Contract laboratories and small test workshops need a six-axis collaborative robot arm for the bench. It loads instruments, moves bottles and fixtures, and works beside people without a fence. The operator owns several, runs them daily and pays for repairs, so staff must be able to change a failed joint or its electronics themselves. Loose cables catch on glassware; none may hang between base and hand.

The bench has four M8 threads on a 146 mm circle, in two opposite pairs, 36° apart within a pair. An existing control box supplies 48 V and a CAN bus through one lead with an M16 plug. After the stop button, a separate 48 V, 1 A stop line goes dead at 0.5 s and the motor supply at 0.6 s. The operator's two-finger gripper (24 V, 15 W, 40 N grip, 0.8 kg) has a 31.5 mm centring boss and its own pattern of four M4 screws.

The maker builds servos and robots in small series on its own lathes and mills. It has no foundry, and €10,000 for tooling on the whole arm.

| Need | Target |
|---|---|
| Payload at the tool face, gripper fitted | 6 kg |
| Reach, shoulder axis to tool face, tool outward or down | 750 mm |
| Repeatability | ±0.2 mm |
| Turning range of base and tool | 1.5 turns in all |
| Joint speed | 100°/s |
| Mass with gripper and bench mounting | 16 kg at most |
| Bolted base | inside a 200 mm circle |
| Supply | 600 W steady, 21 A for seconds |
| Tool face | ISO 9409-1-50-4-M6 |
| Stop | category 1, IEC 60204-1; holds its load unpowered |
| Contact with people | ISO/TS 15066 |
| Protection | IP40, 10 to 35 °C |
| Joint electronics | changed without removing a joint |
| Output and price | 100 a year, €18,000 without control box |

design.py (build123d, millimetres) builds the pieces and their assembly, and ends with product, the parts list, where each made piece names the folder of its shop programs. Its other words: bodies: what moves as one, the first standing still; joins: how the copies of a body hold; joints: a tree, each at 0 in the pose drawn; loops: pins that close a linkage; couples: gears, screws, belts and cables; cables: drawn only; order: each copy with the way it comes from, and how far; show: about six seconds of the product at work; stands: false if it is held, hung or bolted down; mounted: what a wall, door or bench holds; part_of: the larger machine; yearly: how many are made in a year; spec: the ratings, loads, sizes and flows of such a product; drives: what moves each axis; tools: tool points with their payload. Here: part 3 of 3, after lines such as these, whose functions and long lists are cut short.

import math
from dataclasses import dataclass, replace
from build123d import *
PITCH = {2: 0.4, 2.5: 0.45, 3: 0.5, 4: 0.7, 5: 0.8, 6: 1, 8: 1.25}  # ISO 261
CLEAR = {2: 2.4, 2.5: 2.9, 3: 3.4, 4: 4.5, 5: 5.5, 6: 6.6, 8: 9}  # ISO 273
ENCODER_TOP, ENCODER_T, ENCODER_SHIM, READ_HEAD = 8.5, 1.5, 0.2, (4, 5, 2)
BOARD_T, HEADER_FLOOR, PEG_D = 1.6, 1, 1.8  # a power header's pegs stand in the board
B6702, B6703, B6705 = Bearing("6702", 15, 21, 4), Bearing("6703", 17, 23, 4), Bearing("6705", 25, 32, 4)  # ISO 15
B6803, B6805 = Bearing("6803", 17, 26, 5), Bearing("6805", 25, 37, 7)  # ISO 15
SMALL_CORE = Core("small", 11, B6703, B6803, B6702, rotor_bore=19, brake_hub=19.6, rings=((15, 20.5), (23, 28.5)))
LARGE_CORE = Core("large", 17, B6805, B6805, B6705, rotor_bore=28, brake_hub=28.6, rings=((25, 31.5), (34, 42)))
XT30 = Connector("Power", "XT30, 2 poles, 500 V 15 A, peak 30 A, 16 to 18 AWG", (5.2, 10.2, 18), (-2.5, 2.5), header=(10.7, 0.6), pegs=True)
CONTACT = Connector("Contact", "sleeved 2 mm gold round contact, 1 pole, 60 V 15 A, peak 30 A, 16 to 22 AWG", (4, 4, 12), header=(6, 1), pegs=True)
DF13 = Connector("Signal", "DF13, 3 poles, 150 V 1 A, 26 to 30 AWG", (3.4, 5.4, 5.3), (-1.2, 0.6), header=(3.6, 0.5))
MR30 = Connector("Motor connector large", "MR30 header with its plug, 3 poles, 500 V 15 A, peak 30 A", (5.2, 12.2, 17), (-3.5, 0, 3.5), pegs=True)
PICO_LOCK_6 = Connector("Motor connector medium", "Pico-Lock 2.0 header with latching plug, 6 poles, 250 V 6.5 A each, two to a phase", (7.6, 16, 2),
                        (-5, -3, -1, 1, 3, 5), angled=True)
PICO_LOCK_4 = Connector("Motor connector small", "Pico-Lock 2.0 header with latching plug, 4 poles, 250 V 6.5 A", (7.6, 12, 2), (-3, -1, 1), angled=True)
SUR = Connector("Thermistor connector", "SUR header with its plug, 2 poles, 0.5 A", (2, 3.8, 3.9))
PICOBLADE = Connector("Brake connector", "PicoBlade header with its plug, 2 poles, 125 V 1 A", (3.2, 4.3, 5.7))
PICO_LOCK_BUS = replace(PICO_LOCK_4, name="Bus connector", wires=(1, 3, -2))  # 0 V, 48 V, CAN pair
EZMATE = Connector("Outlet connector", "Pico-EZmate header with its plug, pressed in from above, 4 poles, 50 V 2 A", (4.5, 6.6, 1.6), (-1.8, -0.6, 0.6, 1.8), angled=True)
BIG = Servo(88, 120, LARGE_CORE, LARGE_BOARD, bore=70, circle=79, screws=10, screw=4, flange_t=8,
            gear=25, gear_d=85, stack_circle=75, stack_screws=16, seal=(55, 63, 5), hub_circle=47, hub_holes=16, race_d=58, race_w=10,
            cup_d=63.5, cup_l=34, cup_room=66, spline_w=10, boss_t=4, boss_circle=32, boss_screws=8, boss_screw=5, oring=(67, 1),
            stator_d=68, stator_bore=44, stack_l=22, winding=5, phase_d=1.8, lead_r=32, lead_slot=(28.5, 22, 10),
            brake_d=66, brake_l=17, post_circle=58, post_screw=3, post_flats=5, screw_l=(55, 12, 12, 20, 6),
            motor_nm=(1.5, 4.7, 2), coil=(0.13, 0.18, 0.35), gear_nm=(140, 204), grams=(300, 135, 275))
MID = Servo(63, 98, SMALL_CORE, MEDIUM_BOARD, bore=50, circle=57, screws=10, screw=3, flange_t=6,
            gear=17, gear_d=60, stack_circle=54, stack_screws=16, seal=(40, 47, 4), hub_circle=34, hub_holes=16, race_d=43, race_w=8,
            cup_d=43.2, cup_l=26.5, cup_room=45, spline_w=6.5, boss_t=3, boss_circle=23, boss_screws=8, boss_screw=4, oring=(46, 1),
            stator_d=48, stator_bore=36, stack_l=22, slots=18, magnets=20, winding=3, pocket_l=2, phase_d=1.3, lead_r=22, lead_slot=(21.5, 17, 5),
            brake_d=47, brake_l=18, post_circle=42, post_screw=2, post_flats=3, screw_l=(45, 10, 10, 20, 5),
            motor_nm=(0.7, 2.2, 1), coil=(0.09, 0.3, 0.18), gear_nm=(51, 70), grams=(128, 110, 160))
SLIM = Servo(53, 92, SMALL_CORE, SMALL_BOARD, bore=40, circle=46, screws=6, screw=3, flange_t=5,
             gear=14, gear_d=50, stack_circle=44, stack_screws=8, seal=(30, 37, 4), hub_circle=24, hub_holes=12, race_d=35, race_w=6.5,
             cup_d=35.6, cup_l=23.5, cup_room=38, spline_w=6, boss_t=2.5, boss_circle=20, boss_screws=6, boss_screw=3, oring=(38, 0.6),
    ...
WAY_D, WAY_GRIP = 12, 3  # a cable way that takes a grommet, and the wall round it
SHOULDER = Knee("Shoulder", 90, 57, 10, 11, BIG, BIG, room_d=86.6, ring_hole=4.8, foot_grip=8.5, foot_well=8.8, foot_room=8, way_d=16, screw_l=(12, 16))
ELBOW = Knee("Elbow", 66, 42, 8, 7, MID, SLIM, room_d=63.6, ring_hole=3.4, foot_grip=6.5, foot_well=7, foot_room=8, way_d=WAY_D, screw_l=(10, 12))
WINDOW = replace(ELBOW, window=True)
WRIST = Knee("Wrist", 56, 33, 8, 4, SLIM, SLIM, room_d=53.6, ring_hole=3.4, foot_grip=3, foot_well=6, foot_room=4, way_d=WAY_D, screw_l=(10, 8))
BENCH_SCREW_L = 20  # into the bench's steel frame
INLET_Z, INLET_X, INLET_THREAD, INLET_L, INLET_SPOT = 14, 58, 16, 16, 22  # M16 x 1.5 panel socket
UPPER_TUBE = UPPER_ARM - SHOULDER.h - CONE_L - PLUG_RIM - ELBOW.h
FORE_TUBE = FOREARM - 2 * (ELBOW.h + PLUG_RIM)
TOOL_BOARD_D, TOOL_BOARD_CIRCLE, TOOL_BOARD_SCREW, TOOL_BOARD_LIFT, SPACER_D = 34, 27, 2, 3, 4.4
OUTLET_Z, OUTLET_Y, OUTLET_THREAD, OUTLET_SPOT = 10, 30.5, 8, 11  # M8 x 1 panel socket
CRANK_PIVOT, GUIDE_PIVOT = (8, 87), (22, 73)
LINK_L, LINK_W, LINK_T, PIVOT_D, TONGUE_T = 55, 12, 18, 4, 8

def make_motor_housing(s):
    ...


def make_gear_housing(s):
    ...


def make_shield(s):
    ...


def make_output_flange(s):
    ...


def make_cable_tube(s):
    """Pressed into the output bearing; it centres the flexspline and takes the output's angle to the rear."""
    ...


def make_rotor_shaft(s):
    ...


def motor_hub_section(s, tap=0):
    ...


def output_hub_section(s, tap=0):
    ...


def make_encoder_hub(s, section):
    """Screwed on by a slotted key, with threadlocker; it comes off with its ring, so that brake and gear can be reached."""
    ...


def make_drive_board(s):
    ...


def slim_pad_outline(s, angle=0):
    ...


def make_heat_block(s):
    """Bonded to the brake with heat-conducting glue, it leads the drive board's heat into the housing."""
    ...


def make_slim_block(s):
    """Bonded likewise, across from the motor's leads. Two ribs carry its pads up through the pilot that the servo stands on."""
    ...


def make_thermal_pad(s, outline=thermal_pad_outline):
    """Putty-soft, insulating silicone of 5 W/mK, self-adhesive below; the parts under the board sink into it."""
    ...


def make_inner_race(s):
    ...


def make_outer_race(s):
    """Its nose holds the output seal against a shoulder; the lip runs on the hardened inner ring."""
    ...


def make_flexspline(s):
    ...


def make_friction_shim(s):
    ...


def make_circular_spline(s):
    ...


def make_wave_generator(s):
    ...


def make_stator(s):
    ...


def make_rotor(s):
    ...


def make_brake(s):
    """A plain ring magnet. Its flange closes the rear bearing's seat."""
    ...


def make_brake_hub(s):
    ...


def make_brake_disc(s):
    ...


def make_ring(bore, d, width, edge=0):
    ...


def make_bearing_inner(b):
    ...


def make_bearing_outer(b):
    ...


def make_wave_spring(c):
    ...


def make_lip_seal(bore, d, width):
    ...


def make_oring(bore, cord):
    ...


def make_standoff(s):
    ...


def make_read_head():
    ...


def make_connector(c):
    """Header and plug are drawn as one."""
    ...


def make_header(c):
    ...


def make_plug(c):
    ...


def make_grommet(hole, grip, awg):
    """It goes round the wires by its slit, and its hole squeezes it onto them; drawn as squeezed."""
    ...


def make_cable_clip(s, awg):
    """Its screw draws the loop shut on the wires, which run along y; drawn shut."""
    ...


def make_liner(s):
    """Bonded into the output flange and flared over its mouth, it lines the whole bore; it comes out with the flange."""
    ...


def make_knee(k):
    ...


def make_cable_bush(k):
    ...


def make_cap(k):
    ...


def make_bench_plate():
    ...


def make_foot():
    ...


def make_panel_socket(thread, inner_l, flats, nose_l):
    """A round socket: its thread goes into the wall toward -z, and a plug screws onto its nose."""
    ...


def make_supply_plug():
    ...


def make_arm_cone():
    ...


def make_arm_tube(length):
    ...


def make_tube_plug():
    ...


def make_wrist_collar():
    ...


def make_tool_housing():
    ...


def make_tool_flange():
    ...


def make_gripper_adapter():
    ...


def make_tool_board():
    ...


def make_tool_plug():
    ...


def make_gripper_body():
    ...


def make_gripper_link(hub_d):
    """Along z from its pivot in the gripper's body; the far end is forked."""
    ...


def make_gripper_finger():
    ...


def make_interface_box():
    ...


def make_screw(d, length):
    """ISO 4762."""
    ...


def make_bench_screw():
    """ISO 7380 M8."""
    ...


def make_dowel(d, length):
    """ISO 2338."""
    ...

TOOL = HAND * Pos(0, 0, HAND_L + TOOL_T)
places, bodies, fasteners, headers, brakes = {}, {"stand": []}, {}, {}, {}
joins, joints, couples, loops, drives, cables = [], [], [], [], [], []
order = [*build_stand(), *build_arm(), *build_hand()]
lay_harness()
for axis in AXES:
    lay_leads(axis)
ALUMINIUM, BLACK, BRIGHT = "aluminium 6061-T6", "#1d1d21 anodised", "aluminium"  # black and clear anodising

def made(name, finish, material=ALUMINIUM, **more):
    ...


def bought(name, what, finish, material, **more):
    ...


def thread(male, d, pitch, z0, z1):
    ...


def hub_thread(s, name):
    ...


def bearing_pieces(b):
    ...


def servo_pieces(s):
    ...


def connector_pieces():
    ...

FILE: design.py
def core_pieces(s):
    c, d, length = s.core, s.post_screw, s.post_l
    return {**made(f"Motor encoder hub {c.name}", BRIGHT, "aluminium 7075-T6", threads=hub_thread(s, "motor hub")),
            **made(f"Output encoder hub {c.name}", "stainless steel", "stainless steel 303", threads=hub_thread(s, "output hub")),
            **bearing_pieces(c.front), **bearing_pieces(c.rear), **bearing_pieces(c.steady),
            **bought(f"Wave spring {c.name}", f"bearing preload wave washer for a {c.front.d} bore, free height 1.5", "blackened steel", "spring steel"),
            **bought(f"Output encoder ring {c.name}", "magnetic nonius encoder ring {} x {}".format(*c.rings[0]), "blackened steel", "steel"),
            **bought(f"Motor encoder ring {c.name}", "magnetic nonius encoder ring {} x {}".format(*c.rings[1]), "blackened steel", "steel"),
            **bought(f"Encoder shim {c.name}", f"shim ring {c.tube_bore}, from a set of 0.1 to 0.5", "steel", "spring steel"),
            **bought(f"Cable clip {c.name}", f"plastic-coated steel P-clip for a cable, hole {CLEAR[d]}", "black plastic", "steel"),
            **bought(f"Standoff {c.name}", f"hexagon standoff M{d} x {length:g}, male and female", "zinc steel", "steel",
                     threads=[thread(True, d, PITCH[d], 0, -2 * d), thread(False, d, PITCH[d], length, length - 6)])}


GRIPPER_UNIT = "two-finger gripper, servo motor 24 V 15 W with planetary gearbox, 100 mm stroke, 40 N"

pieces = {
    **made("Bench plate", BLACK), **made("Base foot", BLACK), **made("Arm cone", BLACK), **made("Upper arm tube", BLACK), **made("Forearm tube", BLACK),
    **made("Tube plug", BRIGHT), **made("Wrist collar", BLACK), **made("Tool housing", BLACK), **made("Tool flange", BLACK, "aluminium 7075-T6"),
    **made("Gripper adapter", BRIGHT), **made("Shoulder knee", BRIGHT), **made("Elbow knee", BRIGHT), **made("Window knee", BRIGHT), **made("Wrist knee", BRIGHT),
    **made("Shoulder cap", "black paint", "PA12"), **made("Elbow cap", "black paint", "PA12"), **made("Wrist cap", "black paint", "PA12"),
    **servo_pieces(BIG), **servo_pieces(MID), **servo_pieces(SLIM), **core_pieces(BIG), **core_pieces(SLIM), **connector_pieces(),
    **bought("Cable bush 16", "nylon snap bush for a 16 hole", "black plastic", "PA6"),
    **bought("Cable bush 12", "nylon snap bush for a 12 hole", "black plastic", "PA6"),
    **bought("Encoder read head", "absolute magnetic encoder read head, 19 bit, with non-volatile turn counter, 3.3 V", "black plastic", "PA6", grams=0.2),
    **made("Tool board", "green plastic", "FR4"),
    **bought("Board spacer", f"tinned solder-on spacer {SPACER_D} x {TOOL_BOARD_LIFT}, plain bore {CLEAR[TOOL_BOARD_SCREW]}", "zinc steel", "steel"),
    **bought("Supply socket", "round panel socket M16, 2 power poles 25 A, 3 signal poles and earth", "nickel", "brass", grams=25,
             threads=[thread(True, INLET_THREAD, 1.5, 0, -INLET_L), thread(True, INLET_THREAD, 0.75, 3, 15)]),
    **bought("Supply plug", "round cable plug M16 of the control box's lead", "nickel", "brass", grams=55, threads=[thread(False, INLET_THREAD, 0.75, 0, 10)]),
    **bought("Tool socket", "round panel socket M8, 8 poles", "nickel", "brass", grams=5,
             threads=[thread(True, OUTLET_THREAD, 1, 0, -10), thread(True, OUTLET_THREAD, 1, 3, 9)]),
    **bought("Tool plug", "angled cable plug M8, 8 poles", "black plastic", "PA6", grams=6, threads=[thread(False, OUTLET_THREAD, 1, 0, 5)]),
    **bought("Gripper body", GRIPPER_UNIT, BRIGHT, "aluminium", grams=520), **bought("Gripper crank", GRIPPER_UNIT, "#3a3a3e paint", "aluminium", grams=38),
    **bought("Gripper guide link", GRIPPER_UNIT, "#3a3a3e paint", "aluminium", grams=34), **bought("Gripper finger", GRIPPER_UNIT, "#3a3a3e paint", "aluminium", grams=38),
    **bought("Gripper interface box", GRIPPER_UNIT, "black plastic", "ABS", grams=25),
    "Bench screw": {"bought": f"ISO7380 M8x{BENCH_SCREW_L}", "finish": "zinc steel", "hosted": True}, **fasteners}


def copies(name, piece):
    return [place * piece for place in places[name]]


if __name__ == "__main__":
    assembly = Compound(children=[
        *copies("Bench plate", make_bench_plate()),  # Bench plate
        *copies("Base foot", make_foot()),  # Base foot
        *copies("Arm cone", make_arm_cone()),  # Arm cone
        *copies("Upper arm tube", make_arm_tube(UPPER_TUBE)),  # Upper arm tube
        *copies("Forearm tube", make_arm_tube(FORE_TUBE)),  # Forearm tube
        *copies("Tube plug", make_tube_plug()),  # Tube plug
        *copies("Wrist collar", make_wrist_collar()),  # Wrist collar
        *copies("Tool housing", make_tool_housing()),  # Tool housing
        *copies("Tool flange", make_tool_flange()),  # Tool flange
        *copies("Gripper adapter", make_gripper_adapter()),  # Gripper adapter
        *copies("Shoulder knee", make_knee(SHOULDER)),  # Shoulder knee
        *copies("Shoulder cap", make_cap(SHOULDER)),  # Shoulder cap
        *copies("Elbow knee", make_knee(ELBOW)),  # Elbow knee
        *copies("Window knee", make_knee(WINDOW)),  # Window knee
        *copies("Elbow cap", make_cap(ELBOW)),  # Elbow cap
        *copies("Wrist knee", make_knee(WRIST)),  # Wrist knee
        *copies("Wrist cap", make_cap(WRIST)),  # Wrist cap
        *copies("Cable bush 16", make_cable_bush(SHOULDER)),  # Cable bush 16
        *copies("Cable bush 12", make_cable_bush(ELBOW)),  # Cable bush 12
        *copies("Motor housing 88", make_motor_housing(BIG)),  # Motor housing 88
        *copies("Gear housing 88", make_gear_housing(BIG)),  # Gear housing 88
        *copies("Bearing shield 88", make_shield(BIG)),  # Bearing shield 88
        *copies("Output flange 88", make_output_flange(BIG)),  # Output flange 88
        *copies("Cable tube 88", make_cable_tube(BIG)),  # Cable tube 88
        *copies("Rotor shaft 88", make_rotor_shaft(BIG)),  # Rotor shaft 88
        *copies("Stator 88", make_stator(BIG)),  # Stator 88
        *copies("Rotor 88", make_rotor(BIG)),  # Rotor 88
        *copies("Circular spline 88", make_circular_spline(BIG)),  # Circular spline 88
        *copies("Flexspline 88", make_flexspline(BIG)),  # Flexspline 88
        *copies("Wave generator 88", make_wave_generator(BIG)),  # Wave generator 88
        *copies("Output bearing inner 88", make_inner_race(BIG)),  # Output bearing inner 88
        *copies("Output bearing outer 88", make_outer_race(BIG)),  # Output bearing outer 88
        *copies("Brake 88", make_brake(BIG)),  # Brake 88
        *copies("Brake disc 88", make_brake_disc(BIG)),  # Brake disc 88
        *copies("Brake hub 88", make_brake_hub(BIG)),  # Brake hub 88
        *copies("Friction shim 88", make_friction_shim(BIG)),  # Friction shim 88
        *copies("O-ring 88", make_oring(*BIG.oring)),  # O-ring 88
        *copies("Output seal 88", make_lip_seal(*BIG.seal)),  # Output seal 88
        *copies("Drive board large", make_drive_board(BIG)),  # Drive board large
        *copies("Heat block 88", make_heat_block(BIG)),  # Heat block 88
        *copies("Thermal pad 88", make_thermal_pad(BIG)),  # Thermal pad 88
        *copies("Tube liner 88", make_liner(BIG)),  # Tube liner 88
        *copies("Motor connector large", make_connector(MR30)),  # Motor connector large
        *copies("Motor housing 63", make_motor_housing(MID)),  # Motor housing 63
        *copies("Gear housing 63", make_gear_housing(MID)),  # Gear housing 63
        *copies("Bearing shield 63", make_shield(MID)),  # Bearing shield 63
        *copies("Output flange 63", make_output_flange(MID)),  # Output flange 63
        *copies("Cable tube 63", make_cable_tube(MID)),  # Cable tube 63
        *copies("Rotor shaft 63", make_rotor_shaft(MID)),  # Rotor shaft 63
        *copies("Stator 63", make_stator(MID)),  # Stator 63
        *copies("Rotor 63", make_rotor(MID)),  # Rotor 63
        *copies("Circular spline 63", make_circular_spline(MID)),  # Circular spline 63
        *copies("Flexspline 63", make_flexspline(MID)),  # Flexspline 63
        *copies("Wave generator 63", make_wave_generator(MID)),  # Wave generator 63
        *copies("Output bearing inner 63", make_inner_race(MID)),  # Output bearing inner 63
        *copies("Output bearing outer 63", make_outer_race(MID)),  # Output bearing outer 63
        *copies("Brake 63", make_brake(MID)),  # Brake 63
        *copies("Brake disc 63", make_brake_disc(MID)),  # Brake disc 63
        *copies("Brake hub 63", make_brake_hub(MID)),  # Brake hub 63
        *copies("Friction shim 63", make_friction_shim(MID)),  # Friction shim 63
        *copies("O-ring 63", make_oring(*MID.oring)),  # O-ring 63
        *copies("Output seal 63", make_lip_seal(*MID.seal)),  # Output seal 63
        *copies("Drive board medium", make_drive_board(MID)),  # Drive board medium
        *copies("Heat block 63", make_heat_block(MID)),  # Heat block 63
        *copies("Thermal pad 63", make_thermal_pad(MID)),  # Thermal pad 63
        *copies("Tube liner 63", make_liner(MID)),  # Tube liner 63
        *copies("Motor connector medium", make_connector(PICO_LOCK_6)),  # Motor connector medium
        *copies("Motor housing 53", make_motor_housing(SLIM)),  # Motor housing 53
        *copies("Gear housing 53", make_gear_housing(SLIM)),  # Gear housing 53
        *copies("Bearing shield 53", make_shield(SLIM)),  # Bearing shield 53
        *copies("Output flange 53", make_output_flange(SLIM)),  # Output flange 53
        *copies("Cable tube 53", make_cable_tube(SLIM)),  # Cable tube 53
        *copies("Rotor shaft 53", make_rotor_shaft(SLIM)),  # Rotor shaft 53
        *copies("Stator 53", make_stator(SLIM)),  # Stator 53
        *copies("Rotor 53", make_rotor(SLIM)),  # Rotor 53
        *copies("Circular spline 53", make_circular_spline(SLIM)),  # Circular spline 53
        *copies("Flexspline 53", make_flexspline(SLIM)),  # Flexspline 53
        *copies("Wave generator 53", make_wave_generator(SLIM)),  # Wave generator 53
        *copies("Output bearing inner 53", make_inner_race(SLIM)),  # Output bearing inner 53
        *copies("Output bearing outer 53", make_outer_race(SLIM)),  # Output bearing outer 53
        *copies("Brake 53", make_brake(SLIM)),  # Brake 53
        *copies("Brake disc 53", make_brake_disc(SLIM)),  # Brake disc 53
        *copies("Brake hub 53", make_brake_hub(SLIM)),  # Brake hub 53
        *copies("Friction shim 53", make_friction_shim(SLIM)),  # Friction shim 53
        *copies("O-ring 53", make_oring(*SLIM.oring)),  # O-ring 53
        *copies("Output seal 53", make_lip_seal(*SLIM.seal)),  # Output seal 53
        *copies("Drive board small", make_drive_board(SLIM)),  # Drive board small
        *copies("Heat block 53", make_slim_block(SLIM)),  # Heat block 53
        *copies("Thermal pad 53", make_thermal_pad(SLIM, slim_pad_outline)),  # Thermal pad 53
        *copies("Tube liner 53", make_liner(SLIM)),  # Tube liner 53
        *copies("Motor connector small", make_connector(PICO_LOCK_4)),  # Motor connector small
        *copies("Motor encoder hub large", make_encoder_hub(BIG, motor_hub_section)),  # Motor encoder hub large
        *copies("Output encoder hub large", make_encoder_hub(BIG, output_hub_section)),  # Output encoder hub large
        *copies("Motor encoder ring large", make_ring(*LARGE_CORE.rings[1], ENCODER_T, 0.3)),  # Motor encoder ring large
        *copies("Output encoder ring large", make_ring(*LARGE_CORE.rings[0], ENCODER_T, 0.3)),  # Output encoder ring large
        *copies("Encoder shim large", make_ring(LARGE_CORE.tube_bore, LARGE_CORE.tube_d - 0.6, ENCODER_SHIM)),  # Encoder shim large
        *copies("Wave spring large", make_wave_spring(LARGE_CORE)),  # Wave spring large
        *copies("Standoff large", make_standoff(BIG)),  # Standoff large
        *copies("Cable clip large", make_cable_clip(BIG, 16)),  # Cable clip large
        *copies("Cable grommet 17x4.8", make_grommet(LARGE_CORE.tube_bore, BOARD_T, 16)),  # Cable grommet 17x4.8
        *copies("Cable grommet 17x3.9", make_grommet(LARGE_CORE.tube_bore, BOARD_T, 18)),  # Cable grommet 17x3.9
        *copies("Motor encoder hub small", make_encoder_hub(SLIM, motor_hub_section)),  # Motor encoder hub small
        *copies("Output encoder hub small", make_encoder_hub(SLIM, output_hub_section)),  # Output encoder hub small
        *copies("Motor encoder ring small", make_ring(*SMALL_CORE.rings[1], ENCODER_T, 0.3)),  # Motor encoder ring small
        *copies("Output encoder ring small", make_ring(*SMALL_CORE.rings[0], ENCODER_T, 0.3)),  # Output encoder ring small
        *copies("Encoder shim small", make_ring(SMALL_CORE.tube_bore, SMALL_CORE.tube_d - 0.6, ENCODER_SHIM)),  # Encoder shim small
        *copies("Wave spring small", make_wave_spring(SMALL_CORE)),  # Wave spring small
        *copies("Standoff small", make_standoff(SLIM)),  # Standoff small
        *copies("Cable clip small", make_cable_clip(SLIM, 20)),  # Cable clip small
        *copies("Cable grommet 11x3.9", make_grommet(SMALL_CORE.tube_bore, BOARD_T, 18)),  # Cable grommet 11x3.9
        *copies("Cable grommet 11x3.1", make_grommet(SMALL_CORE.tube_bore, BOARD_T, 20)),  # Cable grommet 11x3.1
        *copies("Cable grommet 12x3.9", make_grommet(WAY_D, WAY_GRIP, 18)),  # Cable grommet 12x3.9
        *copies("Cable grommet 12x3.1", make_grommet(WAY_D, WAY_GRIP, 20)),  # Cable grommet 12x3.1
        *copies("Bearing 6702 inner", make_bearing_inner(B6702)),  # Bearing 6702 inner
        *copies("Bearing 6702 outer", make_bearing_outer(B6702)),  # Bearing 6702 outer
        *copies("Bearing 6703 inner", make_bearing_inner(B6703)),  # Bearing 6703 inner
        *copies("Bearing 6703 outer", make_bearing_outer(B6703)),  # Bearing 6703 outer
        *copies("Bearing 6705 inner", make_bearing_inner(B6705)),  # Bearing 6705 inner
        *copies("Bearing 6705 outer", make_bearing_outer(B6705)),  # Bearing 6705 outer
        *copies("Bearing 6803 inner", make_bearing_inner(B6803)),  # Bearing 6803 inner
        *copies("Bearing 6803 outer", make_bearing_outer(B6803)),  # Bearing 6803 outer
        *copies("Bearing 6805 inner", make_bearing_inner(B6805)),  # Bearing 6805 inner
        *copies("Bearing 6805 outer", make_bearing_outer(B6805)),  # Bearing 6805 outer
        *copies("Power header", make_header(XT30)),  # Power header
        *copies("Power plug", make_plug(XT30)),  # Power plug
        *copies("Contact header", make_header(CONTACT)),  # Contact header
        *copies("Contact plug", make_plug(CONTACT)),  # Contact plug
        *copies("Signal header", make_header(DF13)),  # Signal header
        *copies("Signal plug", make_plug(DF13)),  # Signal plug
        *copies("Thermistor connector", make_connector(SUR)),  # Thermistor connector
        *copies("Brake connector", make_connector(PICOBLADE)),  # Brake connector
        *copies("Encoder read head", make_read_head()),  # Encoder read head
        *copies("Tool board", make_tool_board()),  # Tool board
        *copies("Board spacer", make_ring(CLEAR[TOOL_BOARD_SCREW], SPACER_D, TOOL_BOARD_LIFT)),  # Board spacer
        *copies("Bus connector", make_connector(PICO_LOCK_BUS)),  # Bus connector
        *copies("Outlet connector", make_connector(EZMATE)),  # Outlet connector
        *copies("Supply socket", make_panel_socket(INLET_THREAD, INLET_L, 18, 12)),  # Supply socket
        *copies("Supply plug", make_supply_plug()),  # Supply plug
        *copies("Tool socket", make_panel_socket(OUTLET_THREAD, 10, 9, 6)),  # Tool socket
        *copies("Tool plug", make_tool_plug()),  # Tool plug
        *copies("Gripper body", make_gripper_body()),  # Gripper body
        *copies("Gripper crank", make_gripper_link(2 * CRANK_PIVOT[0] - 1)),  # Gripper crank
        *copies("Gripper guide link", make_gripper_link(LINK_W + 1)),  # Gripper guide link
        *copies("Gripper finger", make_gripper_finger()),  # Gripper finger
        *copies("Gripper interface box", make_interface_box()),  # Gripper interface box
        *copies("Bench screw", make_bench_screw()),  # Bench screw
        *copies("Screw M2x5", make_screw(2, 5)),  # Screw M2x5
        *copies("Screw M2x8", make_screw(2, 8)),  # Screw M2x8
        *copies("Screw M2x16", make_screw(2, 16)),  # Screw M2x16
        *copies("Screw M2x20", make_screw(2, 20)),  # Screw M2x20
        *copies("Screw M2.5x8", make_screw(2.5, 8)),  # Screw M2.5x8
        *copies("Screw M3x6", make_screw(3, 6)),  # Screw M3x6
        *copies("Screw M3x8", make_screw(3, 8)),  # Screw M3x8
        *copies("Screw M3x10", make_screw(3, 10)),  # Screw M3x10
        *copies("Screw M3x12", make_screw(3, 12)),  # Screw M3x12
        *copies("Screw M3x20", make_screw(3, 20)),  # Screw M3x20
        *copies("Screw M3x40", make_screw(3, 40)),  # Screw M3x40
        *copies("Screw M3x45", make_screw(3, 45)),  # Screw M3x45
        *copies("Screw M4x10", make_screw(4, 10)),  # Screw M4x10
        *copies("Screw M4x12", make_screw(4, 12)),  # Screw M4x12
        *copies("Screw M4x16", make_screw(4, 16)),  # Screw M4x16
        *copies("Screw M4x25", make_screw(4, 25)),  # Screw M4x25
        *copies("Screw M4x55", make_screw(4, 55)),  # Screw M4x55
        *copies("Screw M5x12", make_screw(5, 12)),  # Screw M5x12
        *copies("Screw M6x12", make_screw(6, 12)),  # Screw M6x12
        *copies("Screw M8x25", make_screw(8, 25)),  # Screw M8x25
        *copies("Dowel 3x8", make_dowel(3, 8)),  # Dowel 3x8
        *copies("Dowel 3x16", make_dowel(3, 16)),  # Dowel 3x16
        *copies("Dowel 4x6", make_dowel(4, 6)),  # Dowel 4x6
        *copies("Dowel 6x16", make_dowel(6, 16)),  # Dowel 6x16
    ])

OVER_BENCH, AT_BENCH = {"shoulder": 8, "elbow": -33, "wrist 1": -131}, {"shoulder": 0, "elbow": -19, "wrist 1": -109}  # gripper pointing down

product = {
    "name": "Six-axis collaborative robot arm",
    "yearly": 100,
    "pieces": pieces,
    "bodies": bodies,
    "joins": joins,
    "joints": joints,
    "couples": couples,
    "loops": loops,
    "drives": drives,
    # With the tool level, wrist 2 carries the 6 kg steadily up to 90 mm from the flange; further out its gear bears them only in passing.
    "tools": [{"on": "Tool flange-1", "at": TOOL.position, "payload_kg": 6}],
    # Rails. Two lines of 48 V protective extra-low voltage come in at the supply socket, whose shell earths the foot.
    # - Motor line, 12 A steady and 21 A peak, to which the controller holds all axes together: the six bridges and the tool board, which makes
    #   24 V, 1 A for the gripper. Its slow 12 A fuse and its braking resistor (on from 52 V, on the arm's side of the stop relay) are in the
    #   control box; each board has a surge clamp.
    # - Stop line, 0.8 A, fused 1 A: the six brakes; each board has a two-way surge clamp on it.
    # - Logic, 30 mA a board, from whichever line is on, by a diode from each and 47 ohms that damp the switching on: the gate driver, and
    #   3.3 V, 0.15 A for controller, CAN and read heads.
    # Stop, category 1 of IEC 60204-1. The button, at the control box, trips a two-channel safety relay with timed contacts. At once the motors
    # brake the arm, by an order over CAN. At 0.5 s the stop line opens: each coil empties into its 35 V clamp, and the brakes close in about 20 ms
    # while the motors still hold. At 0.6 s the motor line opens. Both contacts open whatever the controllers do, and the diodes keep a turning
    # motor from feeding the stop line. A board that loses the stop line or CAN stops and holds its axis by itself. With the stop line alone on,
    # from the box or a battery, the motors stay dead and the brakes can be lifted one by one over CAN, to move the arm by hand.
    # Bus. Motor line (red), 0 V (blue), stop line (orange) and CAN pair (yellow) are loose, finely stranded wires, in seven finished leads with
    # plugs at both ends (the first is the supply socket's tail): 16 AWG to the large boards (21 A peak), 18 AWG to the medium (12 A), 20 AWG beyond
    # (6 A), signals 26 AWG. One by one the plugs pass liners, bushes and grommet holes. Each lead is gripped in its own servo's board and next by
    # the clip or grommet before the following board, and twists over all that length. The tool board ends CAN with 120 ohms;
    # its lead has no stop line.
    # Each axis. Motor phases: J1, from the three half bridges, held to 21.8, 10.8 and 5.6 A crest on the large, medium and small board, which is
    # each gear's peak torque (rated: 11.5, 7.7 and 2.2 A); at that peak and full speed the windings ask 43, 40 and 43 V. Winding thermistor: J2,
    # to an analogue input. Brake, 0.1 A: J3, switched by Q7. Both encoders: read heads U3 and U4, soldered under the board; they keep their
    # count of whole turns while the brake holds the unpowered axis.
    # Gripper: the tool board's J2 (24 V behind a 1.5 A fuse on the motor line, and RS-485), M8 socket, its lead, its interface box.
    # Each twisted pair (CAN, thermistor, brake) is drawn as one wire
    "cables": cables,
    "order": order,
    "show": [{"move": {"shoulder": 22, "elbow": -12, "wrist 1": -34, "wrist 2": 90, "grip": 35}, "seconds": 0.9},
             {"move": {**OVER_BENCH, "base": 35, "wrist 2": 0, "wrist 3": 90}, "seconds": 0.9},
             {"move": AT_BENCH, "seconds": 0.5}, {"move": {"grip": -5}, "seconds": 0.7}, {"move": OVER_BENCH, "seconds": 0.5},
             {"move": {"base": -55, "wrist 3": -90}, "seconds": 1.1},
             {"move": AT_BENCH, "seconds": 0.5}, {"move": {"grip": 25}, "seconds": 0.5},
             {"move": {"shoulder": 30, "elbow": -20, "wrist 1": -50}, "seconds": 0.6},
             {"move": {"base": 0, "shoulder": 0, "elbow": 0, "wrist 1": 0, "wrist 3": 0, "grip": 0}, "seconds": 0.9}],
    "stands": False,
    "part_of": "robot workbench",  # a machine of its own, whose bench screws go into that bench
    "mounted": ["Bench plate-1", *(f"Bench screw-{k + 1}" for k in range(len(places["Bench screw"])))],
    "spec": {"grams": 14250, "volts": 48, "watts": 600, "ip": 40,
             "loads": [{"on": "Tool flange-1", "newtons": 60, "way": [0, 0, -1], "at": list(TOOL.position)}],
             "mates": [["Tool flange-1", "PCD 50"]]},
}
